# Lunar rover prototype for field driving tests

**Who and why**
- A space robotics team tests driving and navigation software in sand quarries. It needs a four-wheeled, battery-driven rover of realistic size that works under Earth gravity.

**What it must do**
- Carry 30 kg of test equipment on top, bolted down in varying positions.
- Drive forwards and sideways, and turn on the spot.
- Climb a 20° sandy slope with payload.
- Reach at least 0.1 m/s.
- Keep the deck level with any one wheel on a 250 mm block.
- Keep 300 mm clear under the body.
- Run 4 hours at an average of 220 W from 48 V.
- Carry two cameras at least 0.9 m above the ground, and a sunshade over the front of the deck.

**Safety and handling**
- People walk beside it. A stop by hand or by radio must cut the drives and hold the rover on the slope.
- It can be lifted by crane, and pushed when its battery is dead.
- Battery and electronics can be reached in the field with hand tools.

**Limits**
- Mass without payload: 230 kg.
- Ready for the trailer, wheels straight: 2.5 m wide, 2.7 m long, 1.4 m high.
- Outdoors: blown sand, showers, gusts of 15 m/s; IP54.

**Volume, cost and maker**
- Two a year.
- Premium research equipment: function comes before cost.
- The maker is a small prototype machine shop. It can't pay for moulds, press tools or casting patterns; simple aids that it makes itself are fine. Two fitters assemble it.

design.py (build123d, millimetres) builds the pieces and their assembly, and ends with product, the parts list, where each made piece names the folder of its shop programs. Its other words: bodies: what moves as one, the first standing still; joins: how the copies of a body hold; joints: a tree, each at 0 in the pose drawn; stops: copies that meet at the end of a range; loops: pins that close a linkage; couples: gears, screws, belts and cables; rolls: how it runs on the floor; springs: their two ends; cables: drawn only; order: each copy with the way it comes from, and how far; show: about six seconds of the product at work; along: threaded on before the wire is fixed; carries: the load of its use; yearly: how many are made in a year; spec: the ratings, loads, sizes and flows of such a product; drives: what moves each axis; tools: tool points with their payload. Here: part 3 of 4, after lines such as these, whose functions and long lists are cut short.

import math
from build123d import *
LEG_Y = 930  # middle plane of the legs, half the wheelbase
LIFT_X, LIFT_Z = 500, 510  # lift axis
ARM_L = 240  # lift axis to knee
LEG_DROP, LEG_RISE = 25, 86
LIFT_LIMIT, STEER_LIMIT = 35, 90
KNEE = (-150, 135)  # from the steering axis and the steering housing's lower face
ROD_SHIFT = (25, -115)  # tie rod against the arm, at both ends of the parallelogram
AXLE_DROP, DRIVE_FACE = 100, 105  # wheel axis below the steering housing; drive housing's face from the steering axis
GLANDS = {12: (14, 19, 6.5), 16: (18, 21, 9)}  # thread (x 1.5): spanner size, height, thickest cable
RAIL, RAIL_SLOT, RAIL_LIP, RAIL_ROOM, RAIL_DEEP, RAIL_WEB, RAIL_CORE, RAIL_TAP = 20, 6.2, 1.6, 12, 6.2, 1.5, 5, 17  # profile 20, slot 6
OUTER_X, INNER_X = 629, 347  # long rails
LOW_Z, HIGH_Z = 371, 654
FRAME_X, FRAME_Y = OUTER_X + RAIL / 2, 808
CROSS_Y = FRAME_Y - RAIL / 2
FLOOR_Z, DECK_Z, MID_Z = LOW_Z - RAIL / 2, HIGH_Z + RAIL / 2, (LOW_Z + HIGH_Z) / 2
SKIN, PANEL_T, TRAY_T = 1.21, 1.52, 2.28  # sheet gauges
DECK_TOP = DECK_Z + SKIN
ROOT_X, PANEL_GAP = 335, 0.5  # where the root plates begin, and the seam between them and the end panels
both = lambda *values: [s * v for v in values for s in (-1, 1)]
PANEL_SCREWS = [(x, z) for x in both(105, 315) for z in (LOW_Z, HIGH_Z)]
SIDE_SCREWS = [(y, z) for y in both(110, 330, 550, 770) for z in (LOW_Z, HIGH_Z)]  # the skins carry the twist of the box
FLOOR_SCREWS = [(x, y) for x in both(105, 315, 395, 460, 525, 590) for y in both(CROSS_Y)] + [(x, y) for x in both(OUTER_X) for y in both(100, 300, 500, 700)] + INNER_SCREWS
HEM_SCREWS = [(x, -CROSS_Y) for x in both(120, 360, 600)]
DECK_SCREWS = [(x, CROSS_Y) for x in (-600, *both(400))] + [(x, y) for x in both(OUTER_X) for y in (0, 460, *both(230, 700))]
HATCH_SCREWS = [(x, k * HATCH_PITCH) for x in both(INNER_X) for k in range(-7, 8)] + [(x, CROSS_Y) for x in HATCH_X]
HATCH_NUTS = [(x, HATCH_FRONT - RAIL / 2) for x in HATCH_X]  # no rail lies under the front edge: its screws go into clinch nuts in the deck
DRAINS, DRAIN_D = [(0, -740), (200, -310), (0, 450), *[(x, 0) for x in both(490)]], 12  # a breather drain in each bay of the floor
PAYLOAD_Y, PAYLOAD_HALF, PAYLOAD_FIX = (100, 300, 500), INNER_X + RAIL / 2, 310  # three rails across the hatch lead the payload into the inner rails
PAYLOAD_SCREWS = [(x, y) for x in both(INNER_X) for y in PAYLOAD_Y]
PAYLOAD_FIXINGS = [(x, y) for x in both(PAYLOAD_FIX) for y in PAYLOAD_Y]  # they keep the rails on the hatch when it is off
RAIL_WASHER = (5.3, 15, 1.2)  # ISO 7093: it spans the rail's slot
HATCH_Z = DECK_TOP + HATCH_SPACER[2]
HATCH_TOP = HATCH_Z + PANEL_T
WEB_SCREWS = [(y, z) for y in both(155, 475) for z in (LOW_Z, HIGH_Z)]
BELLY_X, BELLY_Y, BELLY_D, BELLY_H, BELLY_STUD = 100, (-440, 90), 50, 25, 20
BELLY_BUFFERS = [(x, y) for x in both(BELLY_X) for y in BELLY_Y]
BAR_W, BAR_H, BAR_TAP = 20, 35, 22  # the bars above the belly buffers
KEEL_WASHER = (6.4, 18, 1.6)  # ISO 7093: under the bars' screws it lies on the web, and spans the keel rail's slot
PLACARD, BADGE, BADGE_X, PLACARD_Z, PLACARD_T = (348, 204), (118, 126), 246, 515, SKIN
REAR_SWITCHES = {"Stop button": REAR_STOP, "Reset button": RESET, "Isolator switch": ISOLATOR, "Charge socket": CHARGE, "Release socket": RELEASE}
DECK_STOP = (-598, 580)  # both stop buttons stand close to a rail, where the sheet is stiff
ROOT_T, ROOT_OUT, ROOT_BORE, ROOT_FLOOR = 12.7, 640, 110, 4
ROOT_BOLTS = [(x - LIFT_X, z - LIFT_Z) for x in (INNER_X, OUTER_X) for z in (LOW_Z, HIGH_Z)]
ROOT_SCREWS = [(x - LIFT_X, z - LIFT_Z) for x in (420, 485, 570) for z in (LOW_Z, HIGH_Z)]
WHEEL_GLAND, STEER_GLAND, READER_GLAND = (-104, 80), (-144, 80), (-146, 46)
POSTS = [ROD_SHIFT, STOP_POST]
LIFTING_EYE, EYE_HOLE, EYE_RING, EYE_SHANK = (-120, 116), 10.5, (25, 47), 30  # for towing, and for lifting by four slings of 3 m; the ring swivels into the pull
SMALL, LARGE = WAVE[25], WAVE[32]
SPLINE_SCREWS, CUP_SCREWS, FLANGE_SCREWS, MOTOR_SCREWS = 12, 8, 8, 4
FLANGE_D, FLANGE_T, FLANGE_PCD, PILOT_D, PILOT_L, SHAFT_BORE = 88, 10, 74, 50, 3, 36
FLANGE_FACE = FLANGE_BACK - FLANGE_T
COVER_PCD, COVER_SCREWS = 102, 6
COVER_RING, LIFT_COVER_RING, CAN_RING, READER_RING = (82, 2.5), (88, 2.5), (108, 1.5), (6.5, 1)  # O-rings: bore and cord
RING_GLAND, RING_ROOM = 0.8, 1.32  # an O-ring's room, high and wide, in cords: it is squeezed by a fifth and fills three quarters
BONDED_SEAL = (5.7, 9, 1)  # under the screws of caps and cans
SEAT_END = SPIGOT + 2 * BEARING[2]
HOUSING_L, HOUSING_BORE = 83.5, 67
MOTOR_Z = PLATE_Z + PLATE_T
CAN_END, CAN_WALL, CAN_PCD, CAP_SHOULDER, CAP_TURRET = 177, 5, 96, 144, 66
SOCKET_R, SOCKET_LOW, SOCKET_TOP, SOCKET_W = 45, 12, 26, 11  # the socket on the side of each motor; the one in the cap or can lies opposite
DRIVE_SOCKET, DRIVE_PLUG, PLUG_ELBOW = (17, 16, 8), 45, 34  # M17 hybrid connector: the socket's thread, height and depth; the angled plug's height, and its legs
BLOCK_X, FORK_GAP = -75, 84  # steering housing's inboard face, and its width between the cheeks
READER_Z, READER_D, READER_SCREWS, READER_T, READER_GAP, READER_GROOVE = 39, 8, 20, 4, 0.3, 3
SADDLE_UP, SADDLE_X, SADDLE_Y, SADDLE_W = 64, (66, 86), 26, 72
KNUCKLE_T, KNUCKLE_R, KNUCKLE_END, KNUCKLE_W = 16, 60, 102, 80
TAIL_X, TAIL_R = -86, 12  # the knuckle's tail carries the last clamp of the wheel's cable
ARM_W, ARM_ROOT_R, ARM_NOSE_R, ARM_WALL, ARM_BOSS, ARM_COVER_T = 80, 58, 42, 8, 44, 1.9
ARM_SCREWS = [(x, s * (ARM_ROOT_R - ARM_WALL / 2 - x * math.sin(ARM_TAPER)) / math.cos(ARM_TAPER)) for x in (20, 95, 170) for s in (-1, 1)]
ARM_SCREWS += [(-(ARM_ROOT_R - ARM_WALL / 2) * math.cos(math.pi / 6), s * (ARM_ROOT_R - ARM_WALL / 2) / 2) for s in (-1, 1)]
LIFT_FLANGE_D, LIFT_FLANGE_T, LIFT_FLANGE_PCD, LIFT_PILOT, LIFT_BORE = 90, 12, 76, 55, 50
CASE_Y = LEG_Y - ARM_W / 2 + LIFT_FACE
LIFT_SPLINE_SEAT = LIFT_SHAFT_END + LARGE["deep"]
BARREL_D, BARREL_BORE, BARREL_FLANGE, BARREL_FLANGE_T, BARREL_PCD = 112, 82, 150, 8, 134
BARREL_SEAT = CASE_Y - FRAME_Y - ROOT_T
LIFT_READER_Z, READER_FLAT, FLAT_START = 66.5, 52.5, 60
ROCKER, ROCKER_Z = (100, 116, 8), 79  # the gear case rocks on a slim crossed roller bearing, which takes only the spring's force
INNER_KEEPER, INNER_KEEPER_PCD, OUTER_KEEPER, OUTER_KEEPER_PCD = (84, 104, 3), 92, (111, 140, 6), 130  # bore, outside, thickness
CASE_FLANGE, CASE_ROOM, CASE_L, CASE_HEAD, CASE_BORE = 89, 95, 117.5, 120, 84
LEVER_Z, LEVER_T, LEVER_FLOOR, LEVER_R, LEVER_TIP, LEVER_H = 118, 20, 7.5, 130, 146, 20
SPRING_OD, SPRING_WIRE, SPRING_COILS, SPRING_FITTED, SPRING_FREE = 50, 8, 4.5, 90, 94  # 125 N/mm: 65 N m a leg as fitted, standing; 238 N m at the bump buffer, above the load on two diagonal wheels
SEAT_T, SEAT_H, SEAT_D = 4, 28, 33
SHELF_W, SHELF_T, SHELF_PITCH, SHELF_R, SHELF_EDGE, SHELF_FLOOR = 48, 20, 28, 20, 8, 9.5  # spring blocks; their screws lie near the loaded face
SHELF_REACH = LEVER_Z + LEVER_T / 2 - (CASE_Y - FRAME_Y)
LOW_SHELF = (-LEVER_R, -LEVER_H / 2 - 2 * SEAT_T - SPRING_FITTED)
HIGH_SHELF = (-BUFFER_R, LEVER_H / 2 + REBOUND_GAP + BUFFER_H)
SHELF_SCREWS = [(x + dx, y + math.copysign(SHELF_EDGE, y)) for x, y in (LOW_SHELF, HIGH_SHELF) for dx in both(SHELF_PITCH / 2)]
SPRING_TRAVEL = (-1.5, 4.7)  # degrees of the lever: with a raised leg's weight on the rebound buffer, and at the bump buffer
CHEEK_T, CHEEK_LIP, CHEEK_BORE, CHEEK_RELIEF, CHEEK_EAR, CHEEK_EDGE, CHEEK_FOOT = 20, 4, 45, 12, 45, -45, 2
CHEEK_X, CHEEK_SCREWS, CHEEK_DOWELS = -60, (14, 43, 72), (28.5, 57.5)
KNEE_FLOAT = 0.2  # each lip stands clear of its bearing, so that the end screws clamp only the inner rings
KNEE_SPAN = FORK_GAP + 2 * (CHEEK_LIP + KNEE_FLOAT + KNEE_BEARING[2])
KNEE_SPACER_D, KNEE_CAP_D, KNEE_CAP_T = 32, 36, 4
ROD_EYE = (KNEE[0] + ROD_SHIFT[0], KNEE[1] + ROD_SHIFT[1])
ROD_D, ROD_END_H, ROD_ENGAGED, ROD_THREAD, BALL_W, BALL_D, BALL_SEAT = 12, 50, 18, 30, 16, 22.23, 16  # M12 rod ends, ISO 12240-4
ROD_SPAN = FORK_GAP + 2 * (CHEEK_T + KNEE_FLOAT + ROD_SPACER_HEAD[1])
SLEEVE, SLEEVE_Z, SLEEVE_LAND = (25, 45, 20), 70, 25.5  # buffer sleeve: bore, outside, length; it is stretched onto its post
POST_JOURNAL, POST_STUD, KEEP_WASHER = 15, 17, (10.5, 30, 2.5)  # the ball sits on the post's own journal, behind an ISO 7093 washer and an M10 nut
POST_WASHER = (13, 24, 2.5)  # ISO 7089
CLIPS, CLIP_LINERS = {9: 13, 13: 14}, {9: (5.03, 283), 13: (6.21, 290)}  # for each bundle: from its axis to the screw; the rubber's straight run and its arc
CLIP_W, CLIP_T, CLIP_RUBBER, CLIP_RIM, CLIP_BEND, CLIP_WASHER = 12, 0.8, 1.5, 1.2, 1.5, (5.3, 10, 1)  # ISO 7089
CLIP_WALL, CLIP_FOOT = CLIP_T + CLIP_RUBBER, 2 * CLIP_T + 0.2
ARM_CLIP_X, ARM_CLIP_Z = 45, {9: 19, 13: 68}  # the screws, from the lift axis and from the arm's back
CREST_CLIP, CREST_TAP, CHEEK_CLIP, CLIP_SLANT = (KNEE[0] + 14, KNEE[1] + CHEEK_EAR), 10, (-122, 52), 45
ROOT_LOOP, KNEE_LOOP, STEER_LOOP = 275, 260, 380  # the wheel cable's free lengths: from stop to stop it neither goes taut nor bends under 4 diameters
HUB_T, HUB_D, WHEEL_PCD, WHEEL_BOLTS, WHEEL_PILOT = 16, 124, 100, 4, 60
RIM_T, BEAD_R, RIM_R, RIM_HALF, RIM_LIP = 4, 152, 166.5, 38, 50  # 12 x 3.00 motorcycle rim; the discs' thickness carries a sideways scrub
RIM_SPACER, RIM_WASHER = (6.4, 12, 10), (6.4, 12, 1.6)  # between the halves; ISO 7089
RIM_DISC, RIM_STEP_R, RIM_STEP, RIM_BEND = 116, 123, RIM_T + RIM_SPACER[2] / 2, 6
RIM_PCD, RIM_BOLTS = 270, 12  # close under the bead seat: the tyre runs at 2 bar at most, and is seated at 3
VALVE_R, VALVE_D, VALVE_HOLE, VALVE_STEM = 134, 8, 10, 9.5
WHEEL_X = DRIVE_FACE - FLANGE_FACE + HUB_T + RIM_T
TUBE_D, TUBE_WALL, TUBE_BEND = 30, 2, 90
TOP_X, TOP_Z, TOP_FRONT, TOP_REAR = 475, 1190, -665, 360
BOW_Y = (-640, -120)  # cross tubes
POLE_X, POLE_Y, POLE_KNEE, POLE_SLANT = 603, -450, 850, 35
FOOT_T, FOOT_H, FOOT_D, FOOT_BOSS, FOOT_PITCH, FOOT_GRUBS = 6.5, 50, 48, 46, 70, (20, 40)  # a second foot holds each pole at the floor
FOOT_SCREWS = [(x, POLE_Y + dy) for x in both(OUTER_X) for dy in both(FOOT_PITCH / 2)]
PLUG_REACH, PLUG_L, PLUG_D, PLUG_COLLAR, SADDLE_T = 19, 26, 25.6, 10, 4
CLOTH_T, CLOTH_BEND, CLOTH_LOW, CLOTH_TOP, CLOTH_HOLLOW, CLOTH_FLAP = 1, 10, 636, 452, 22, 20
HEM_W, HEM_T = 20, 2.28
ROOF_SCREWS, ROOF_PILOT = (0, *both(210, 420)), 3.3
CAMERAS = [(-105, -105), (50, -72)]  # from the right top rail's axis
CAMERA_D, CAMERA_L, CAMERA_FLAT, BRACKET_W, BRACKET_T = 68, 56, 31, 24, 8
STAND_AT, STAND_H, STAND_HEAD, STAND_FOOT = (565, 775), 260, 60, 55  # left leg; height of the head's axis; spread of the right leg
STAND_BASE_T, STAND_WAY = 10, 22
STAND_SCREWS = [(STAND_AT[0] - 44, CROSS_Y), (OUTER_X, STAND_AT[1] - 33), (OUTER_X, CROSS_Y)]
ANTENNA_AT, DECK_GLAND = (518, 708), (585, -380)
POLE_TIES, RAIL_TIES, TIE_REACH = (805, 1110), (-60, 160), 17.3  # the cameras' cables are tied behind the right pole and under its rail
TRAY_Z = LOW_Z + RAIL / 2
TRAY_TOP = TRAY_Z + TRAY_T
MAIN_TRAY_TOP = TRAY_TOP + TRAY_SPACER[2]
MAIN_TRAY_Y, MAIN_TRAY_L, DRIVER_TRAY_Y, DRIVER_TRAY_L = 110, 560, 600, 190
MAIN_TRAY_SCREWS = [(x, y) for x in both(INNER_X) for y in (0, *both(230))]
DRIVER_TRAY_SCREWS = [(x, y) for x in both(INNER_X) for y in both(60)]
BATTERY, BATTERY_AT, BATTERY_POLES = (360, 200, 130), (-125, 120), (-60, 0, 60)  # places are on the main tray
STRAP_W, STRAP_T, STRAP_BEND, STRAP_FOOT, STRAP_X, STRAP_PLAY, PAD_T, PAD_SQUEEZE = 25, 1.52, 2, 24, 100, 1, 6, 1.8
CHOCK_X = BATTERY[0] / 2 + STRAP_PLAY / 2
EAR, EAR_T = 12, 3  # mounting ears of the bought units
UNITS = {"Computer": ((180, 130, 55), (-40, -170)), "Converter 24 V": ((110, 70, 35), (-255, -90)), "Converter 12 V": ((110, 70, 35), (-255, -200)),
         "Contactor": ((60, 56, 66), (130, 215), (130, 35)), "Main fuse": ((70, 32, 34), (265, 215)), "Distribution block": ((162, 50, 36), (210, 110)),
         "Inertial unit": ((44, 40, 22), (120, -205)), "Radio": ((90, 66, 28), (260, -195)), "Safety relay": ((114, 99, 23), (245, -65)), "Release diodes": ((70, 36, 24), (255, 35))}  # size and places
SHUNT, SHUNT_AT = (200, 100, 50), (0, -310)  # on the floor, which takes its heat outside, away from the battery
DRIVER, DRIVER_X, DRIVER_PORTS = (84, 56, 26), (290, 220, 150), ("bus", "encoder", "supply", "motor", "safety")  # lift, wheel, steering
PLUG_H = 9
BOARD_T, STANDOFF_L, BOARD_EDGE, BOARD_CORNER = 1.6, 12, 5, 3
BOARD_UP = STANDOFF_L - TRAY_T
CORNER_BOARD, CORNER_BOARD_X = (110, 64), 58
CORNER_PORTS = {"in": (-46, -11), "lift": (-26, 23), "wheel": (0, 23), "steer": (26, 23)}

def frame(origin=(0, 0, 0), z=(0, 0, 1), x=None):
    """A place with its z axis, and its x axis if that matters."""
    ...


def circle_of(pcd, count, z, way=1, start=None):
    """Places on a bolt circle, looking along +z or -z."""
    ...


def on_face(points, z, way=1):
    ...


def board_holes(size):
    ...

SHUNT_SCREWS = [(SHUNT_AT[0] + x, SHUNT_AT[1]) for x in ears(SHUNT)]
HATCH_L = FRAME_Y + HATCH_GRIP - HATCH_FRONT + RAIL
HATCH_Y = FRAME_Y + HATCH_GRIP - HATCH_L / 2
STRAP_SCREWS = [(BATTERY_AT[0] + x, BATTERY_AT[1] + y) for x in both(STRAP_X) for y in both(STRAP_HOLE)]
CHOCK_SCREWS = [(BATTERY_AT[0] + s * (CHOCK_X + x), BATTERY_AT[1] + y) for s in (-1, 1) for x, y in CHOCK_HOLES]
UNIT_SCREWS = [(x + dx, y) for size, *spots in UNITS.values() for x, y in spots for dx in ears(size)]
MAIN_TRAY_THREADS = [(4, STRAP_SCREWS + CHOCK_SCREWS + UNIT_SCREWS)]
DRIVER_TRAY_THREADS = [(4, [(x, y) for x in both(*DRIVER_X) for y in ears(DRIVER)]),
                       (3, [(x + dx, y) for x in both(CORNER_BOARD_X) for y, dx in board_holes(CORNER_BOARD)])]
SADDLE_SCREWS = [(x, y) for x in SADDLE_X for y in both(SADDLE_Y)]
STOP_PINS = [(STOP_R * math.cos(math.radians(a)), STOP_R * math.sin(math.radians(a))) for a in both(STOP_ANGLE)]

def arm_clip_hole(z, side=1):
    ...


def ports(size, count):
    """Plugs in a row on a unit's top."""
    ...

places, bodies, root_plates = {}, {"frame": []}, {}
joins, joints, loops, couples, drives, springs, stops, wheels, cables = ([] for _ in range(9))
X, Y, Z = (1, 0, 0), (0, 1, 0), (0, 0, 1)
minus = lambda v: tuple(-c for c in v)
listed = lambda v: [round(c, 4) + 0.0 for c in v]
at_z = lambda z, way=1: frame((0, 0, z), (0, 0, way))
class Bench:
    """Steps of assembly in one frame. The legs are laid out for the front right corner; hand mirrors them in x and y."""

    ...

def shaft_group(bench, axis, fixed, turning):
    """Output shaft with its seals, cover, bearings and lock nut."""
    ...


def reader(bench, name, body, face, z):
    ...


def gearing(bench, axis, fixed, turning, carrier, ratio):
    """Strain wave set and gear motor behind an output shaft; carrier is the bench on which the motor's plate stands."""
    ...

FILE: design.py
def drum(bench, axis, fixed, turning):
    """Steering or wheel drive, complete in its housing. The socket's lead is plugged into the motor before the lid goes on."""
    steer = axis == "steer"
    top = CAP_SHOULDER if steer else CAN_END
    bench.put("Steering housing" if steer else "Drive housing", fixed)
    shaft_group(bench, axis, fixed, (turning, Location()))
    plate, lid, socket = bench.aside(Rot(0, 0, 180)), bench.aside(), Location((-SOCKET_R, 0, top))
    plate.put("Motor plate", fixed)
    gearing(bench, axis, fixed, (turning, Location()), plate, 160 if steer else 100)
    bench.put("Can O-ring", fixed, at_z(HOUSING_L + RING_GLAND * CAN_RING[1] / 2))
    lid.put("Steering cap" if steer else "Motor can", fixed)
    lid.put("Drive socket", fixed, socket * Rot(0, 0, 90))
    bench.take(lid, f"{axis} lid", Z)
    bench.several("Bonded seal", fixed, circle_of(CAN_PCD, 4, top))
    bench.several("Cap screw M5x55" if steer else "Cap screw M5x90", fixed, circle_of(CAN_PCD, 4, top + BONDED_SEAL[2]))
    bench.put("Angled drive plug", fixed, socket * PLUG_TURN[axis])


# Motor torque x planetary ratio x strain wave ratio x efficiency, held to the drivers' current limits
RATINGS = {"lift": {"rated": 216, "peak": 330, "speed": 5, "brake": True},  # 0.3 N m x 25 x 160 x 0.5, limited to the size 32 set's greatest average torque; its input turns at only 135 rpm
           "steer": {"rated": 40, "peak": 80, "speed": 20, "brake": True},  # 0.1 N m x 7 x 160 x 0.55
           "wheel": {"rated": 84, "peak": 120, "speed": 36, "brake": True}}  # 1.4 N m behind the 5 to 1 stage x 100 x 0.6, within the size 25 set's greatest average torque; its input turns at only 600 rpm
CORNERS = {"FR": ((1, 1), LEG_RISE), "FL": ((-1, 1), -LEG_DROP), "RR": ((1, -1), -LEG_DROP), "RL": ((-1, -1), -LEG_DROP)}
VALVE_TURN = {"FR": -90, "FL": 180, "RR": 0, "RL": 90}
ROOT = frame((LIFT_X, -FRAME_Y, LIFT_Z), minus(Y))
CASE = frame((LIFT_X, -CASE_Y, LIFT_Z), Y)  # its y axis points down
DRIVE = frame((DRIVE_FACE, 0, -AXLE_DROP), minus(X), Z)
leg_angle = lambda tag: math.degrees(math.asin(CORNERS[tag][1] / ARM_L))
standing = lambda tag: {f"spring {tag}": 0}  # spring and lift work in series: a leg's angles hold with its spring at the standing load
arm_frame = lambda tag: Location((LIFT_X, ARM_W / 2 - LEG_Y, LIFT_Z)) * frame(z=minus(Y)) * Rot(0, 0, leg_angle(tag))
upright_frame = lambda tag: Location((LIFT_X + ARM_L * math.cos(math.radians(leg_angle(tag))) - KNEE[0], -LEG_Y, LIFT_Z + CORNERS[tag][1] - KNEE[1]))
PLUG_TURN = {"steer": Rot(0, 0, 55), "wheel": Rot(0, 0, -90)}
# The cable clamps, each about its screw: those of the steering's two cables (13) lie on the side away from the box, those of the wheel's cable (9) toward it.
ARM_CLIPS = {9: arm_clip_hole(ARM_CLIP_Z[9]) * Rot(0, 0, 180), 13: arm_clip_hole(ARM_CLIP_Z[13])}
CREST_CLIPS = {d: frame((CREST_CLIP[0], s * (FORK_GAP + CHEEK_T) / 2, CREST_CLIP[1]), Z, (0, -s, 0)) for d, s in ((9, 1), (13, -1))}  # their loops stand outside the arm's swing
FORK_CLIP = frame((CHEEK_CLIP[0], FORK_GAP / 2, CHEEK_CLIP[1]), minus(Y)) * Rot(0, 0, -CLIP_SLANT)
TAIL_CLIP = frame((TAIL_X, 0, FLANGE_FACE - KNUCKLE_T), minus(Z)) * Rot(0, 0, CLIP_SLANT)


def clamp(bench, d, body, place):
    clip = bench.at(place)
    clip.unit([(f"Cable clamp {d} band", body), (f"Cable clamp {d} liner", body)], Location((-CLIPS[d], 0)), Z, 40)
    clip.put("Clamp washer", body, at_z(CLIP_FOOT), Z, 40)
    clip.put("Button screw M5x10, thread lock", body, at_z(CLIP_FOOT + CLIP_WASHER[2]), Z, 40)


def lift_unit(corner):
    """Root plate with barrel, rocking gear case, spring, buffers and posts."""
    tag, group = corner.tag, corner.aside()
    lever, arm, axis = f"lever {tag}", f"arm {tag}", [0, -corner.hand[0], 0]
    root, case = group.at(ROOT), group.at(CASE)
    case.hinge(f"spring {tag}", "frame", lever, (0, 0, ROCKER_Z + ROCKER[2] / 2), axis, range=list(SPRING_TRAVEL))
    case.hinge(f"lift {tag}", lever, arm, (0, 0, LIFT_SPLINE_SEAT + LARGE["wide"] / 2), axis, range=[round(s * LIFT_LIMIT - leg_angle(tag), 1) for s in (-1, 1)], after=standing(tag))
    root_plates[tag] = root.put(f"Root plate {corner.side[0]}", "frame")
    case.put("Barrel", "frame", way=minus(Z))
    case.several("Cap screw M6x20, thread lock", "frame", circle_of(BARREL_PCD, FLANGE_SCREWS, BARREL_SEAT - BARREL_FLANGE_T, -1))
    output = (arm, Rot(0, 0, -leg_angle(tag)))
    shaft_group(case, "lift", "frame", output)
    reader(case, "Lift", "frame", READER_FLAT, LIFT_READER_Z)
    case.put("Outer keeper", lever, at_z(ROCKER_Z - OUTER_KEEPER[2]))
    case.unit([("Crossed roller bearing inner ring", "frame"), ("Crossed roller bearing outer ring", lever)], at_z(ROCKER_Z), Z)
    case.put("Inner keeper", "frame", at_z(ROCKER_Z + ROCKER[2]))
    case.several("Button screw M4x10, thread lock", "frame", circle_of(INNER_KEEPER_PCD, COVER_SCREWS, ROCKER_Z + ROCKER[2] + INNER_KEEPER[2]))
    case.put("Gear case", lever)
    case.several("Cap screw M4x16, thread lock", lever, circle_of(OUTER_KEEPER_PCD, FLANGE_SCREWS, CASE_FLANGE))
    plate, middle = case.aside(), LEVER_Z + LEVER_T / 2
    tip = plate.put("Spring lever", lever, at_z(LEVER_Z))
    upper = plate.put("Spring seat", lever, frame((-LEVER_R, LEVER_H / 2, middle), Y), Y)
    plate.put("Cap screw M8x30", lever, frame((-LEVER_R, LEVER_H / 2 + SEAT_H - 12, middle), Y), Y)
    gearing(case, "lift", lever, output, plate, 160)
    spring_top, spring_foot = [(-LEVER_R, LEVER_H / 2 + SEAT_T + dy, middle) for dy in (0, SPRING_FITTED)]
    coil = case.put("Suspension spring", "frame", frame(spring_foot, minus(Y)), Y, 250)
    springs.append({"copy": coil, "from": ["frame", case.point(*spring_foot)], "to": [lever, case.point(*spring_top)]})
    for (x, y), way, name in ((LOW_SHELF, 1, "bump"), (HIGH_SHELF, -1, "rebound")):
        block = root.aside(frame((x, y, -SHELF_REACH), (0, way, 0), minus(Z)))
        block.put("Spring block", "frame")
        if way > 0:
            block.put("Spring seat", "frame")
        buffer = block.put("Lever buffer" if way > 0 else "Rebound buffer", "frame", at_z(SEAT_H * (way > 0)))
        block.put("Cap screw M8x45, thread lock" if way > 0 else "Cap screw M8x16, thread lock", "frame", at_z(-SHELF_FLOOR, -1), minus(Z))
        root.take(block, f"{name} block", (0, -way, 0))
        stops.append({"joint": f"spring {tag}", "at": SPRING_TRAVEL[way > 0], "between": [upper if way > 0 else tip, buffer]})
    root.several("Cap screw M8x30", "frame", on_face(SHELF_SCREWS, ROOT_T))
    for piece, (x, y) in zip(("Rod post", "Stop post"), POSTS):
        stem = root.put(piece, "frame", Location((x, y, ROOT_T)))
        joins.append([root.put("Buffer sleeve", "frame", Location((x, y, ROOT_T + SLEEVE_Z))), stem, "press"])
    root.several("Post washer", "frame", on_face(POSTS, 0, -1), travel=300)
    root.several("Cap screw M12x30, thread lock", "frame", on_face(POSTS, -POST_WASHER[2], -1), travel=300)
    root.several("Cable gland M16", "frame", on_face([STEER_GLAND, WHEEL_GLAND], ROOT_T))
    root.put("Cable gland M12", "frame", Location((*READER_GLAND, ROOT_T)))
    root.put("Lifting eye", "frame", frame((*LIFTING_EYE, ROOT_T), Z, Y))
    root.put("Retaining washer", "frame", frame((*LIFTING_EYE, 0), minus(Z)), minus(Z))
    root.put("Lock nut M10", "frame", frame((*LIFTING_EYE, -KEEP_WASHER[2]), minus(Z)), minus(Z))
    corner.take(group, "lift unit", minus(Y), 300)
    corner.at(ROOT).several("Cap screw M6x40", "frame", on_face(ROOT_BOLTS, ROOT_T - 6.5))
    corner.at(ROOT).several("Cap screw M5x12, thread lock", "frame", on_face(ROOT_SCREWS, ROOT_T - 5.5))

def leg(corner):
    """Arm, tie rod, steering unit and wheel drive."""
    tag = corner.tag
    arm, rod, upright, knuckle, wheel = [f"{name} {tag}" for name in ("arm", "rod", "upright", "knuckle", "wheel")]
    link, here, axis = corner.at(arm_frame(tag)), corner.at(upright_frame(tag)), [0, -corner.hand[0], 0]
    rod_line = corner.at(Location((LIFT_X + ROD_SHIFT[0], -LEG_Y, LIFT_Z + ROD_SHIFT[1])) * Rot(0, -leg_angle(tag), 0))
    here.hinge(f"knee {tag}", arm, upright, (KNEE[0], 0, KNEE[1]), axis)
    rod_line.hinge(rod, "frame", rod, (0, 0, 0), axis)
    loops.append({"between": [rod, upright], "at": rod_line.point(ARM_L, 0, 0), "axis": axis})
    # Full lock clears the box by 21 standing, by 15 on the bump buffer, and with the arm up to 9 degrees above level. On a leg that is raised further to climb the controller shortens the inward lock, to 70 degrees at the top, and drives sideways on the outward one
    lowered = {"after": {f"lift {tag}": round(leg_angle("FL") - leg_angle(tag), 1), **standing(tag)}} if CORNERS[tag][1] == LEG_RISE else {}
    here.hinge(f"steer {tag}", upright, knuckle, (0, 0, SEAT_END / 2), list(Z), range=[-STEER_LIMIT, STEER_LIMIT], **lowered)
    here.hinge(wheel, knuckle, wheel, (DRIVE_FACE - SEAT_END / 2, 0, -AXLE_DROP), list(X))

    beam = link.aside()
    beam.put("Arm", arm)
    for d, place in ARM_CLIPS.items():
        clamp(beam, d, arm, place)
    link.take(beam, "arm", Z)
    link.several("Cap screw M8x20, thread lock", arm, circle_of(LIFT_FLANGE_PCD, FLANGE_SCREWS, ARM_WALL))
    link.put("Arm cover", arm, at_z(ARM_W - ARM_COVER_T))
    link.several("Button screw M4x10, thread lock", arm, on_face(ARM_SCREWS, ARM_W))

    bar = rod_line.aside()
    bar.put("Tie rod", rod, frame((ARM_L / 2, 0, 0), X))
    for x, way, body in ((0, -1, "frame"), (ARM_L, 1, upright)):
        bar.put("Thin nut M12", rod, frame((x - way * (ROD_END_H + ROD_D / 2), 0, 0), (way, 0, 0)), (way, 0, 0))
        bar.unit([("Rod end", rod), ("Rod end ball", body)], frame((x, 0, 0), (way, 0, 0), Z), (way, 0, 0))
    rod_line.take(bar, "tie rod", minus(Y))
    rod_line.put("Retaining washer", "frame", frame((0, -BALL_W / 2, 0), minus(Y)), minus(Y))
    rod_line.put("Lock nut M10", "frame", frame((0, -BALL_W / 2 - KEEP_WASHER[2], 0), minus(Y)), minus(Y))

    unit, plate, drive = here.aside(), here.aside(at_z(FLANGE_FACE - KNUCKLE_T)), here.aside(DRIVE)
    drum(unit, "steer", upright, knuckle)
    housing = unit.steps[0]["put"][0]
    reader(unit, "Steering", upright, -BLOCK_X, READER_Z)
    spot = lambda s, x, z, out: frame((x, s * (FORK_GAP / 2 + out), z), (0, s, 0))
    cheeks = {}
    for s, side in zip((1, -1), reversed(corner.side)):
        joins.extend([pin, housing, "press"] for pin in unit.several("Dowel 6x24", upright, [spot(s, CHEEK_X, z, -12) for z in CHEEK_DOWELS]))
        cheeks[s] = unit.put(f"Cheek {side}", upright, spot(s, 0, 0, 0), (0, s, 0))
        unit.several("Cap screw M8x25", upright, [spot(s, CHEEK_X, z, CHEEK_T - 9) for z in CHEEK_SCREWS])
        if s > 0:
            clamp(unit, 9, upright, FORK_CLIP)
    flat = plate.put("Knuckle", knuckle)
    joins.extend([pin, flat, "press"] for pin in plate.several("Stop pin", knuckle, on_face(STOP_PINS, 0)))
    unit.take(plate, "knuckle", minus(Z))
    unit.several("Cap screw M6x20, thread lock", knuckle, circle_of(FLANGE_PCD, FLANGE_SCREWS, FLANGE_FACE - KNUCKLE_T + 6, -1))
    clamp(unit, 9, knuckle, TAIL_CLIP)
    drum(drive, "wheel", knuckle, wheel)
    saddle = drive.steps[0]["put"][0]
    joins.extend([pin, saddle, "press"] for pin in drive.several("Dowel 8x24", knuckle, [frame((SADDLE_UP - 11, 0, DRIVE_FACE - x), X) for x in SADDLE_X]))
    hub = drive.at(at_z(FLANGE_FACE, -1))
    hub.put("Wheel hub", wheel)
    hub.several("Cap screw M6x20, thread lock", wheel, circle_of(FLANGE_PCD, FLANGE_SCREWS, HUB_T - 6.2))
    unit.take(drive, "wheel drive", minus(Z))
    unit.several("Cap screw M8x30", knuckle, on_face(SADDLE_SCREWS, FLANGE_FACE), travel=260)
    here.take(unit, "steering unit", X, 300)

    # The empty fork goes over the arm with 2 mm a side; spacers and bearings then slide along the pin from outside.
    here.put("Knee pin", arm, frame((KNEE[0], 0, KNEE[1]), Y), minus(Y), 200)
    for s in (-1, 1):
        here.put("Knee spacer", arm, spot(s, *KNEE, (ARM_W - FORK_GAP) / 2), (0, s, 0), 40)
        joins.append([here.unit([("Knee bearing outer ring", upright), ("Knee bearing inner ring", arm)], spot(s, *KNEE, CHEEK_LIP + KNEE_FLOAT), (0, s, 0), 40)[0], cheeks[s], "press"])
        here.put("Knee cap", arm, frame((KNEE[0], s * KNEE_SPAN / 2, KNEE[1]), (0, s, 0)), (0, s, 0), 40)
        here.put("Button screw M10x20, thread lock", arm, frame((KNEE[0], s * (KNEE_SPAN / 2 + KNEE_CAP_T), KNEE[1]), (0, s, 0)), (0, s, 0), 40)
        here.put("Rod spacer", upright, frame((ROD_EYE[0], s * ROD_SPAN / 2, ROD_EYE[1]), (0, -s, 0)), (0, s, 0), 60)
    here.put("Cap screw M12x150", upright, frame((ROD_EYE[0], -ROD_SPAN / 2, ROD_EYE[1]), minus(Y)), minus(Y), 200)
    here.put("Lock nut M12", upright, frame((ROD_EYE[0], ROD_SPAN / 2, ROD_EYE[1]), Y), Y, 40)
    for d, place in CREST_CLIPS.items():
        clamp(here, d, upright, place)


def road_wheel(corner):
    wheel, centre = f"wheel {corner.tag}", corner.at(upright_frame(corner.tag) * frame((WHEEL_X, 0, -AXLE_DROP), X, Z) * Rot(0, 0, VALVE_TURN[corner.tag]))
    group = centre.aside()
    inner = group.put("Rim half", wheel, frame(z=minus(Z), x=minus(X)))
    joins.append([group.put("Hole plug", wheel, frame((-VALVE_R, 0, -RIM_STEP), minus(Z)), minus(Z)), inner, "snap"])
    bolts = lambda z, way: circle_of(RIM_PCD, RIM_BOLTS, z, way)
    group.several("Rim washer", wheel, bolts(-RIM_STEP, -1))
    group.several("Cap screw M6x35", wheel, bolts(-RIM_STEP - RIM_WASHER[2], -1))
    group.several("Rim spacer", wheel, bolts(-RIM_SPACER[2] / 2, 1))
    tyre, _ = group.unit([("Tyre", wheel), ("Tube flap", wheel)], Location(), Z)
    group.put("Rim half", wheel)
    group.several("Rim washer", wheel, bolts(RIM_STEP, 1))
    group.several("Lock nut M6", wheel, bolts(RIM_STEP + RIM_WASHER[2], 1))
    centre.take(group, "road wheel", Z)
    seats = lambda z: circle_of(WHEEL_PCD, WHEEL_BOLTS, z, start=0)
    centre.several("Retaining washer", wheel, seats(RIM_T))  # large washers spread the bolts' grip over the thin discs
    centre.several("Wheel bolt, thread lock", wheel, seats(RIM_T + KEEP_WASHER[2]))
    if CORNERS[corner.tag][1] == -LEG_DROP:
        wheels.append([wheel, tyre])


def rail_group(bench, piece, place, way):
    """A rail, with a nut slid in for every screw that comes into one of its slots."""
    group, axis = bench.aside(), Plane(place)
    group.put(piece, "frame", place)
    reach, nuts = {"Cross rail": FRAME_X, "Payload rail": PAYLOAD_HALF}.get(piece, FRAME_Y - RAIL), []
    for point, normal in SLOT_SCREWS:
        x, y, z = axis.to_local_coords(Vector(point) - Vector(normal) * RAIL / 2)
        if math.hypot(x, y) < 0.01 and abs(z) < reach:
            nuts.append(frame(tuple(Vector(point) - Vector(normal) * RAIL_LIP), normal, tuple(axis.z_dir)))
    group.several("Slot nut", "frame", nuts, tuple(axis.z_dir), 2 * reach + 20)
    bench.take(group, f"{piece.lower()} {len(places[piece])}", way, 400)


RAISED_SCREWS = [(x, MAIN_TRAY_Y + y) for x, y in MAIN_TRAY_SCREWS]
TRAY_SCREWS = [(x, y0 + y) for y0 in both(DRIVER_TRAY_Y) for x, y in DRIVER_TRAY_SCREWS]
END_SCREWS = PANEL_SCREWS + [(s * (LIFT_X + x), LIFT_Z + z) for s in (-1, 1) for x, z in ROOT_SCREWS]
SLOT_SCREWS = ([((x, y, FLOOR_Z), minus(Z)) for x, y in FLOOR_SCREWS] + [((x, y, TRAY_Z), Z) for x, y in RAISED_SCREWS + TRAY_SCREWS + FOOT_SCREWS]
               + [((x, y, DECK_Z), Z) for x, y in DECK_SCREWS + HATCH_SCREWS + HEM_SCREWS + FOOT_SCREWS + STAND_SCREWS]
               + [((x, y, HATCH_TOP), minus(Z)) for x, y in PAYLOAD_FIXINGS] + [((s * (INNER_X + RAIL / 2), y, z), (s, 0, 0)) for s in (-1, 1) for y, z in WEB_SCREWS]
               + [((x, s * FRAME_Y, z), (0, s, 0)) for s in (-1, 1) for x, z in END_SCREWS] + [((s * FRAME_X, y, z), (s, 0, 0)) for s in (-1, 1) for y, z in SIDE_SCREWS])
UNIT_PORTS = {"Computer": ("supply", "front bus", "rear bus", "camera 1", "camera 2", "sun", "stop", "radio", "inertia"), "Converter 24 V": ("in", "out"), "Converter 12 V": ("in", "radio", "computer"),
              "Contactor": ("out", "coil", "logic", "in"), "Main fuse": ("in", "out"), "Inertial unit": ("data",), "Radio": ("supply", "data", "stop", "antenna"),
              "Distribution block": ("minus", "drives", "24 V", "12 V", "RL", "FL", "logic", "FR", "RR"),
              "Safety relay": ("supply", "computer", "deck", "coil 2", "coil 1", "rear", "radio", "reset", "front line", "rear line"), "Release diodes": ("FL", "RL", "in", "FR", "RR")}
corner_board_frame = lambda s: frame((s * CORNER_BOARD_X, 0, 0), x=(0, -s, 0))
shop = Bench()
corners = {tag: Bench(hand=hand, tag=tag, steps=shop.steps) for tag, (hand, _) in CORNERS.items()}


def feet(level):
    pair = shop.several("Canopy foot", "frame", [frame((s * POLE_X, POLE_Y, level), x=(s, 0, 0)) for s in (-1, 1)])
    shop.several("Cap screw M5x12, thread lock", "frame", on_face(FOOT_SCREWS, level + FOOT_T))
    return pair


def box():
    """Floor, panels, deck, root plates and canopy feet are bedded on polyurethane sealant where they lap the rails; only the beads in the butt seams are drawn."""
    floor = shop.put("Floor", "frame", at_z(FLOOR_Z - SKIN))
    joins.extend([nut, floor, "press"] for nut in shop.several("Clinch nut", "frame", on_face(SHUNT_SCREWS, FLOOR_Z - SKIN, -1)))
    shop.several("Breather drain", "frame", on_face(DRAINS, FLOOR_Z - SKIN, -1))
    shop.several("Drain nut", "frame", on_face(DRAINS, FLOOR_Z))
    shop.several("Belly bar", "frame", [frame((0, y, FLOOR_Z + BAR_H / 2), X) for y in BELLY_Y], Z)
    shop.several("Belly buffer", "frame", on_face(BELLY_BUFFERS, FLOOR_Z - SKIN, -1))
    for s in (-1, 1):
        rail_group(shop, "Keel rail", frame((s * INNER_X, 0, LOW_Z), Y), Z)
    for x in both(OUTER_X):
        rail_group(shop, "Long rail", frame((x, 0, LOW_Z), Y), Z)
    for y in both(CROSS_Y):
        rail_group(shop, "Cross rail", frame((0, y, LOW_Z), X), Z)
    shop.several("Cap screw M5x6, thread lock", "frame", on_face(FLOOR_SCREWS, FLOOR_Z - SKIN, -1))
    feet(TRAY_Z)
    for s, panel in ((-1, "Front panel"), (1, "Rear panel")):
        plate = shop.put(panel, "frame", frame((0, s * FRAME_Y, MID_Z), (0, s, 0), (-s, 0, 0)), (0, s, 0))
        rail_group(shop, "Cross rail", frame((0, s * CROSS_Y, HIGH_Z), X), Z)
        shop.several("Button screw M5x6, thread lock", "frame", [frame((x, s * (FRAME_Y + PANEL_T), z), (0, s, 0)) for x, z in PANEL_SCREWS])
        if s < 0:
            for piece, x in (("Placard", 0), ("White placard", -BADGE_X), ("Black placard", BADGE_X)):
                joins.append([shop.put(piece, "frame", frame((x, -FRAME_Y - PANEL_T, PLACARD_Z), minus(Y)), minus(Y)), plate, "glue"])
    for piece, (x, z) in REAR_SWITCHES.items():
        shop.put(piece, "frame", frame((x, FRAME_Y + PANEL_T, z), Y), Y)
        shop.put("Fixing ring", "frame", frame((x, FRAME_Y, z), minus(Y)), minus(Y), 80)


def clinched(bench, piece, threads):
    """A tray with its nuts and standoffs pressed in from below."""
    sheet_metal, threads = bench.put(piece, "frame", at_z(-TRAY_T)), dict(threads)
    pressed = bench.several("Clinch nut", "frame", on_face(threads[4], -TRAY_T, -1))
    if 3 in threads:
        pressed = pressed + bench.several("Standoff", "frame", on_face(threads[3], -TRAY_T), minus(Z))
    joins.extend([part, sheet_metal, "press"] for part in pressed)  # self-clinching: the sheet flows into their undercuts


def board(bench, piece, size, place):
    holes = [place * spot for spot in on_face(board_holes(size), 0)]
    bench.put(piece, "frame", place * at_z(BOARD_UP))
    bench.several("Cap screw M3x6, thread lock", "frame", [spot * at_z(BOARD_UP + BOARD_T) for spot in holes])


def electrics():
    shop.put("Shunt regulator", "frame", Location((*SHUNT_AT, FLOOR_Z)))
    shop.several("Cap screw M4x8, nylon patch", "frame", on_face(SHUNT_SCREWS, FLOOR_Z + EAR_T))
    main = shop.aside(Location((0, MAIN_TRAY_Y, MAIN_TRAY_TOP)))
    clinched(main, "Battery tray", MAIN_TRAY_THREADS)
    main.several("Battery chock", "frame", [frame((BATTERY_AT[0] + s * CHOCK_X, BATTERY_AT[1], 0), x=(s, 0, 0)) for s in (-1, 1)])
    main.several("Cap screw M4x8, nylon patch", "frame", on_face(CHOCK_SCREWS, TRAY_T))
    main.put("Battery", "frame", Location(BATTERY_AT))
    for x in both(STRAP_X):
        strap = main.at(Location((BATTERY_AT[0] + x, BATTERY_AT[1])))
        pad = strap.put("Strap pad", "frame", at_z(BATTERY[2] - PAD_SQUEEZE / 2))
        joins.append([pad, strap.put("Battery strap", "frame", travel=200), "glue"])
    main.several("Cap screw M4x8, nylon patch", "frame", on_face(STRAP_SCREWS, STRAP_T), travel=200)
    for piece, (_, *spots) in UNITS.items():
        main.several(piece, "frame", on_face(spots, 0))
    main.several("Cap screw M4x8, nylon patch", "frame", on_face(UNIT_SCREWS, EAR_T))
    shop.several("Tray spacer", "frame", on_face(RAISED_SCREWS, TRAY_Z), travel=350)
    shop.take(main, "battery tray", Z, 400)
    shop.several("Cap screw M5x30, thread lock", "frame", on_face(RAISED_SCREWS, MAIN_TRAY_TOP), travel=350)
    for y in both(DRIVER_TRAY_Y):
        end = shop.aside(Location((0, y, TRAY_TOP)))
        clinched(end, "Driver tray", DRIVER_TRAY_THREADS)
        end.several("Servo driver", "frame", [frame((x, 0, 0), x=(0, y / abs(y), 0)) for x in both(*DRIVER_X)])
        end.several("Cap screw M4x8, nylon patch", "frame", on_face(DRIVER_TRAY_THREADS[0][1], EAR_T))
        for s in (-1, 1):
            board(end, "Corner board", CORNER_BOARD, corner_board_frame(s))
        shop.take(end, f"driver tray {len(places['Driver tray'])}", Z, 400)
    shop.several("Cap screw M5x8, thread lock", "frame", on_face(TRAY_SCREWS, TRAY_TOP), travel=350)


def upper_rails():
    for s in (-1, 1):
        rail_group(shop, "Long rail", frame((s * INNER_X, 0, HIGH_Z), Y), Z)
        shop.put("Web", "frame", frame((s * (INNER_X + RAIL / 2) - SKIN * (s < 0), 0, MID_Z), X), (s, 0, 0), 100)
        shop.several("Button screw M5x6, thread lock", "frame", [frame((s * (INNER_X + RAIL / 2 + SKIN), y, z), (s, 0, 0)) for y, z in WEB_SCREWS], travel=60)
        for piece, out in (("Keel washer", 0), ("Cap screw M6x40", KEEL_WASHER[2])):
            shop.several(piece, "frame", [frame((s * (INNER_X + RAIL / 2 + SKIN + out), y, LOW_Z), (s, 0, 0)) for y in BELLY_Y], travel=60)
    for x in both(OUTER_X):
        rail_group(shop, "Long rail", frame((x, 0, HIGH_Z), Y), Z)


def skins():
    for s in (-1, 1):
        shop.put("Side panel", "frame", frame((s * FRAME_X, 0, MID_Z), (s, 0, 0), (0, s, 0)), (s, 0, 0))
        shop.several("Button screw M5x6, thread lock", "frame", [frame((s * (FRAME_X + SKIN), y, z), (s, 0, 0)) for y, z in SIDE_SCREWS])
    for tag, corner in corners.items():
        corner.seal("Panel seam", frame((ROOT_X, -FRAME_Y, MID_Z), minus(Y)), root_plates[tag], "Front panel-1" if corner.hand[1] > 0 else "Rear panel-1")
        corner.seal("Corner seam", frame((FRAME_X, -FRAME_Y, MID_Z), Y, minus(X)), root_plates[tag], f"Side panel-{1 + (corner.hand[0] > 0)}")
    deck = shop.aside()
    top = deck.put("Deck", "frame", at_z(DECK_Z))
    joins.extend([nut, top, "press"] for nut in deck.several("Hatch clinch nut", "frame", on_face(HATCH_NUTS, DECK_Z, -1)))
    joins.append([deck.put("Hatch gasket", "frame", at_z(DECK_TOP)), top, "glue"])
    for piece, nut, (x, y) in (("Stop button", "Fixing ring", DECK_STOP), ("Antenna", "Gland nut", ANTENNA_AT), ("Twin cable gland M16", "Gland nut", DECK_GLAND)):
        deck.put(piece, "frame", Location((x, y, DECK_TOP)))
        deck.put(nut, "frame", frame((x, y, DECK_Z), minus(Z)), minus(Z))
    deck.put("Grommet", "frame", Location((*STAND_AT, DECK_TOP)))
    shop.take(deck, "deck", Z)
    shop.several("Button screw M5x6, thread lock", "frame", on_face(DECK_SCREWS, DECK_TOP))


def canopy():
    def plugged(bench, piece, place, ends, way):
        tube = bench.aside()
        pipe = tube.put(piece, "frame", place)
        for end in ends:
            joins.append([tube.put("Saddle plug", "frame", end, tuple(Plane(end).z_dir)), pipe, "glue"])
        bench.take(tube, f"{piece.lower()} {len(places[piece])}", way, 420)
        return pipe

    def bolt(x, y, way):
        shop.put("Saddle washer", "frame", frame((x, y, TOP_Z), way, Y), way)
        shop.put("Button screw M8x55", "frame", frame((x, y, TOP_Z), way) * at_z(TUBE_D / 2 + SADDLE_T), way)

    for s, foot in zip((-1, 1), feet(DECK_TOP)):
        pole = plugged(shop, "Canopy pole", frame((s * POLE_X, POLE_Y, FLOOR_Z), x=(s, 0, 0)), [frame((s * TOP_X, POLE_Y, TOP_Z - PLUG_REACH), x=Y)], Z)
        shop.several("Set screw M8x8", "frame", [frame((s * (POLE_X - TUBE_D / 2 - 8), POLE_Y, DECK_TOP + z), (-s, 0, 0)) for z in FOOT_GRUBS], travel=60)
        shop.seal("Pole seam", Location((s * POLE_X, POLE_Y, DECK_TOP + FOOT_H)), pole, foot)
    top = Bench()
    for s in (-1, 1):
        rail = top.put("Canopy rail", "frame", frame((s * TOP_X, TOP_FRONT, TOP_Z), Y, Z), (s, 0, 0))
        top.put("Rail core", "frame", frame((s * TOP_X, TOP_FRONT, TOP_Z), Y, Z), minus(Y), 600)
        joins.append([top.put("Tube cap", "frame", frame((s * TOP_X, TOP_FRONT, TOP_Z), minus(Y)), minus(Y)), rail, "press"])
        if s < 0:
            joins.append([top.put("Tube cap", "frame", frame((-TOP_X, TOP_REAR, TOP_Z), Y), Y), rail, "press"])
            for y in BOW_Y:
                plugged(top, "Cross tube", frame((0, y, TOP_Z), X, Z), [frame((end * (TOP_X - PLUG_REACH), y, TOP_Z), (end, 0, 0), Y) for end in (-1, 1)], X)
    shop.take(top, "canopy top", Z)
    for s in (-1, 1):
        bolt(s * TOP_X, POLE_Y, Z)
        for y in BOW_Y:
            bolt(s * TOP_X, y, (s, 0, 0))
    shop.put("Cover", "frame", travel=650)
    shop.put("Hem strip", "frame", Location((0, -CROSS_Y, DECK_TOP + CLOTH_T)))
    shop.several("Button screw M5x10, thread lock", "frame", on_face(HEM_SCREWS, DECK_TOP + CLOTH_T + HEM_T))
    shop.several("Cover screw", "frame", on_face([(x, y) for x in ROOF_SCREWS for y in BOW_Y], TOP_Z + TUBE_D / 2 + CLOTH_T))

    head = shop.aside(frame((TOP_X, TOP_REAR - BRACKET_W / 2 + 4, TOP_Z), minus(Y)))
    joins.append([head.put("Camera bracket", "frame"), rail, "glue"])
    head.several("Camera", "frame", [frame((x, y, 0), minus(Z), Y) for x, y in CAMERAS], minus(Y))
    head.several("Cap screw M6x16", "frame", [frame((x, y + CAMERA_FLAT + BRACKET_T, 0), Y) for x, y in CAMERAS])
    shop.take(head, "cameras", Y)
    for tube, spot in [(pole, Location((x, POLE_Y, z))) for x, z in zip((POLE_X, TOP_X), POLE_TIES)] + [(rail, frame((TOP_X, y, TOP_Z), Y)) for y in RAIL_TIES]:
        joins.append([shop.copy("Cable tie", "frame", spot), tube, "tie"])
        shop.steps.append({"put": joins[-1][:1], "in_place": "tied"})
    stand = shop.put("Sensor stand", "frame", Location((*STAND_AT, DECK_TOP)))
    shop.several("Cap screw M5x16, thread lock", "frame", on_face(STAND_SCREWS, DECK_TOP + STAND_BASE_T), travel=320)
    joins.append([shop.put("Sun sensor", "frame", frame((STAND_AT[0] - 34, STAND_AT[1], DECK_TOP + STAND_H), minus(X)), minus(X)), stand, "glue"])


def hatch():
    """It comes off with the payload rails on it, which are its handles."""
    lid = shop.aside()
    lid.put("Hatch", "frame", Location((0, HATCH_Y, HATCH_Z)))
    for y in PAYLOAD_Y:
        rail_group(lid, "Payload rail", frame((0, y, HATCH_TOP + RAIL / 2), X), Z)
    lid.several("Button screw M5x6, thread lock", "frame", on_face(PAYLOAD_FIXINGS, HATCH_Z, -1))
    shop.several("Hatch spacer", "frame", on_face(HATCH_SCREWS + HATCH_NUTS, DECK_TOP), travel=60)
    shop.steps += [{"group": "hatch", "steps": lid.steps}, {"put": ["@hatch"], "path": [[0, 0, 40], [0, HATCH_L + 50, 0]]}]
    shop.several("Rail washer", "frame", on_face(PAYLOAD_SCREWS, HATCH_TOP + RAIL), travel=60)
    shop.several("Cap screw M5x30, thread lock", "frame", on_face(PAYLOAD_SCREWS, HATCH_TOP + RAIL + RAIL_WASHER[2]), travel=60)
    shop.several("Button screw M5x10, thread lock", "frame", on_face([spot for spot in HATCH_SCREWS + HATCH_NUTS if spot not in PAYLOAD_SCREWS], HATCH_TOP), travel=60)


box()
electrics()
upper_rails()
for corner in corners.values():
    lift_unit(corner)
skins()
for corner in corners.values():
    leg(corner)
canopy()
for corner in corners.values():
    road_wheel(corner)
hatch()


# ================================================================ cables
# Rails. Battery: 48 V, 30 A through main fuse and isolator to the first contactor's inlet, and from there past 5 A fuses in the distribution block to both converters.
# Drive rail: 48 V, 30 A through both contactors in series; a 10 A fuse in the block for each corner board, and there 5 A fuses for its three drivers.
# The shunt regulator lies on the drive rail, between the second contactor's outlet and the block's minus: from 57 V it burns what the motors give back (78 W down 25 degrees, 210 W at most), also with the contactors open or the battery full.
# 24 V, 6.2 A from its converter, ahead of the contactors: safety relay, contactor coils, STO inputs and the brake rail. 12 V, 8 A from its converter: computer and radio. 5 V from USB.
# Lift motor, its encoder and brake: lift driver, 9 mm hybrid cable inside the box. Lift reader: that driver's SSI input, 4 mm cable inside the box.
# Steering motor, its encoder and brake: steering driver, 9 mm hybrid cable along the arm to the plug on the cap. Steering reader: that driver's SSI input, 4 mm cable beside it.
# Wheel motor, its encoder and brake: wheel driver, 9 mm hybrid cable along the arm, between the cheeks, under the knuckle's tail and to the plug on the can.
# Glands and P-clips grip the leg cables on both sides of each joint, so that none slides and no plug is pulled.
# In cap and can the socket's own lead runs half-way round to the motor, so that the lid can be held aside while it is plugged in.
# Brakes: 24 V, 0.4 A each, on two cores of the hybrid cable. Each driver switches its brake from the brake rail, which has no path to the drive rail. Drivers: two CAN lines from the computer.
# Both stop buttons and the radio's stop relay lie in series, each with two contacts, on the two channels of the safety relay, which detects a short between them.
# Its first and second output each feed one contactor's coil and one STO channel of all drivers; the third feeds the brake rail, 4.8 A. Two stop lines carry STO and brake rail from driver to driver.
# So a stop cuts supply, torque and brakes by wire, whatever the motors feed back. They stay off until the reset button is pressed, and the contactors' mirror contacts, in series with it, show both open.
# To push or tow a dead rover, a hand-held 24 V pack with a hold-to-run button goes into the release socket: 1.6 A through four diodes to the brake cores at the wheel drivers' motor plugs. Lifts and steering stay braked.
# Cameras, sun sensor and inertial unit: USB to the computer. Antenna: coaxial cable to the radio. Charge socket: to the battery's own charge port. There is no fan.
HYBRID, POWER, FEED, SIGNAL, BEND = 9, 7, 5, 4, 3.5  # cable diameters, and the bend radius in diameters


def lead(d, *route, finish="black rubber"):
    """A cable along straight runs with rounded corners. A corner is a point on the frame, or (body, point)."""
    route = [(corner[0], Vector(corner[1])) if isinstance(tuple(corner)[0], str) else ("frame", Vector(corner)) for corner in route]
    ways = [(b - a).normalized() for (_, a), (_, b) in zip(route, route[1:])]
    through = [(*route[0], ways[0])]
    for (body, corner), before, after in zip(route[1:], ways, ways[1:]):
        back = BEND * d * math.tan(math.radians(before.get_angle(after)) / 2)
        through += [(body, corner - before * back, before), (body, corner + after * back, after)] if back > 0.5 else [(body, corner, after)]
    cables.append({"d": d, "finish": finish, "through": [[body, listed(point), listed(way)] for body, point, way in (*through, (*route[-1], ways[-1]))]})


def slack(d, length, way, *corners):
    """The inner corners of a loop, pushed along way until the cable from the first corner to the last has that length."""
    def pushed(by):
        return [corners[0], corners[1], *[(body, Vector(point) + Vector(way) * by) for body, point in corners[2:-2]], corners[-2], corners[-1]]

    def run(route):
        legs = [Vector(b) - Vector(a) for (_, a), (_, b) in zip(route, route[1:])]
        turns = [math.radians(a.get_angle(b)) for a, b in zip(legs, legs[1:])]
        return sum(leg.length for leg in legs) - BEND * d * sum(2 * math.tan(turn / 2) - turn for turn in turns)

    return next(route for route in map(pushed, range(length)) if run(route) >= length)[1:-1]


def above(point, level):
    return (*tuple(point)[:2], level)


def arch(d, start, end, level, *via, **more):
    """From plug to plug, at its own level in the box."""
    lead(d, start, *[above(point, level) for point in (start, *via, end)], end, **more)


def unit_plug(unit, port, k=0):
    size, (x, y), names = UNITS[unit][0], UNITS[unit][k + 1], UNIT_PORTS[unit]
    return (x + ports(size, len(names))[names.index(port)], MAIN_TRAY_Y + y, MAIN_TRAY_TOP + size[2] + PLUG_H)


def driver_plug(corner, k, port, aside=0):
    return corner.point(DRIVER_X[k] + aside, -DRIVER_TRAY_Y - ports(DRIVER, len(DRIVER_PORTS))[DRIVER_PORTS.index(port)], TRAY_TOP + DRIVER[2] + PLUG_H)


def board_plug(corner, port):
    spot = corner_board_frame(corner.hand[0]) * Location((*CORNER_PORTS[port], BOARD_UP + BOARD_T))
    return listed(spot.position + Vector(0, -corner.hand[1] * DRIVER_TRAY_Y, TRAY_TOP))

def leg_harness(corner):
    tag = corner.tag
    root, case, link, here = [corner.at(place) for place in (ROOT, CASE, arm_frame(tag), upright_frame(tag))]
    on = lambda body, bench: lambda *xyz: (f"{body} {tag}", bench.point(*xyz))
    lever, arm, upright, knuckle, can = on("lever", case), on("arm", link), on("upright", here), on("knuckle", here), on("knuckle", here.at(DRIVE))
    plate = lambda *xyz: ("frame", root.point(*xyz))
    rise = lambda k, port, level: (driver_plug(corner, k, port), above(driver_plug(corner, k, port), level))
    held = lambda body, place, d, along, aside=0: body(*(place * Location((aside - CLIPS[d], along, d / 2 + CLIP_WALL))).position)
    plug = lambda body, axis, top, out: body(*(Location((-SOCKET_R, 0, top)) * PLUG_TURN[axis] * Location((-PLUG_ELBOW - out, 0, PLUG_ELBOW))).position)
    between = lambda a, b, share: (a[0] if share < 0.5 else b[0], Vector(a[1]) + (Vector(b[1]) - Vector(a[1])) * share)
    out, lip = LEG_Y - FRAME_Y, CLIP_W / 2

    def to_the_fork(d, gland, m, clip, aside, more, beyond):
        """From a gland through the clamps on arm and cheek; more is what the root loop has over that of the wheel's cable, and beyond how far it runs on straight."""
        way = 1 if clip == 9 else -1
        on_arm, on_crest = lambda along: held(arm, ARM_CLIPS[clip], clip, -way * along, aside), lambda along: held(upright, CREST_CLIPS[clip], clip, way * along, -aside)
        wide = out + (ARM_CLIP_Z[clip] + way * (CLIPS[clip] - aside) - ARM_W / 2)
        turn = plate(*gland, wide)
        first = slack(d, ROOT_LOOP + more, root.way(Z), plate(*gland, ROOT_T + GLANDS[m][1]), plate(*gland, ROOT_T + 40), turn, between(turn, on_arm(-30), 0.55), on_arm(-30), on_arm(-lip))
        second = slack(d, KNEE_LOOP, link.way((0, 1 if d == HYBRID else 2, 2)), on_arm(lip), on_arm(28), *[between(on_arm(28), on_crest(-28), share) for share in (0.38, 0.62)], on_crest(-28), on_crest(-lip))
        return *first, *second, on_crest(beyond)

    lead(HYBRID, *rise(0, "motor", LIFT_Z), lever(-SOCKET_R, 0, CASE_Y - DRIVER_TRAY_Y - 22), lever(-SOCKET_R, 0, LEVER_Z + LEVER_T + SOCKET_TOP))
    lead(SIGNAL, *rise(0, "encoder", 530), case.point(-210, -20, 110), case.point(-190, 0, LIFT_READER_Z), case.point(-READER_FLAT - READER_T, 0, LIFT_READER_Z))
    lead(HYBRID, *rise(2, "motor", 580), root.point(*STEER_GLAND, -70), *to_the_fork(HYBRID, STEER_GLAND, 16, 13, 2, 75, 42), plug(upright, "steer", CAP_SHOULDER, 8), plug(upright, "steer", CAP_SHOULDER, 0))
    lead(SIGNAL, *rise(2, "encoder", 556), root.point(*READER_GLAND, -60), *to_the_fork(SIGNAL, READER_GLAND, 12, 13, -4.5, 70, 18),
         upright(-102, -20, 182), upright(-98, -16, 72), upright(-100, 0, READER_Z), upright(BLOCK_X - READER_T, 0, READER_Z))
    in_fork, on_tail = lambda along: held(upright, FORK_CLIP, 9, along), lambda along: held(knuckle, TAIL_CLIP, 9, along)
    bight = slack(HYBRID, STEER_LOOP, here.way((-1, 0, -1)), in_fork(-lip), in_fork(-60), upright(-185, 30, -40), knuckle(-175, -35, -50), on_tail(60), on_tail(lip))
    lead(HYBRID, *rise(1, "motor", 590), root.point(*WHEEL_GLAND, -130), *to_the_fork(HYBRID, WHEEL_GLAND, 16, 9, 0, 0, 22), upright(-74, 24, CREST_CLIP[1] + 7), in_fork(68),
         *bight, on_tail(-70), plug(can, "wheel", CAN_END, 36), plug(can, "wheel", CAN_END, 0))
    level = MOTOR_Z + (SOCKET_LOW + SOCKET_TOP) / 2 - 1
    for inside, top in ((upright, CAP_SHOULDER), (can, CAN_END)):
        lead(FEED, inside(-SOCKET_R, 0, top - DRIVE_SOCKET[2]), *[inside(x, y, level) for x, y in ((-SOCKET_R, 0), (-19, 34), (19, 34), (38, 18), (38, SOCKET_W / 2))], finish="grey rubber")
    for k, (axis, level, *via) in enumerate((("lift", 461, driver_plug(corner, 2, "supply")), ("wheel", 450), ("steer", 440))):
        arch(FEED, board_plug(corner, axis), driver_plug(corner, k, "supply"), level, *via, finish="red rubber")
        if axis != "steer":
            arch(SIGNAL, driver_plug(corner, k, "bus", -5), driver_plug(corner, k + 1, "bus", 5), 436, finish="purple rubber")
            arch(FEED, driver_plug(corner, k, "safety", -5), driver_plug(corner, k + 1, "safety", 5), 440, finish="yellow rubber")
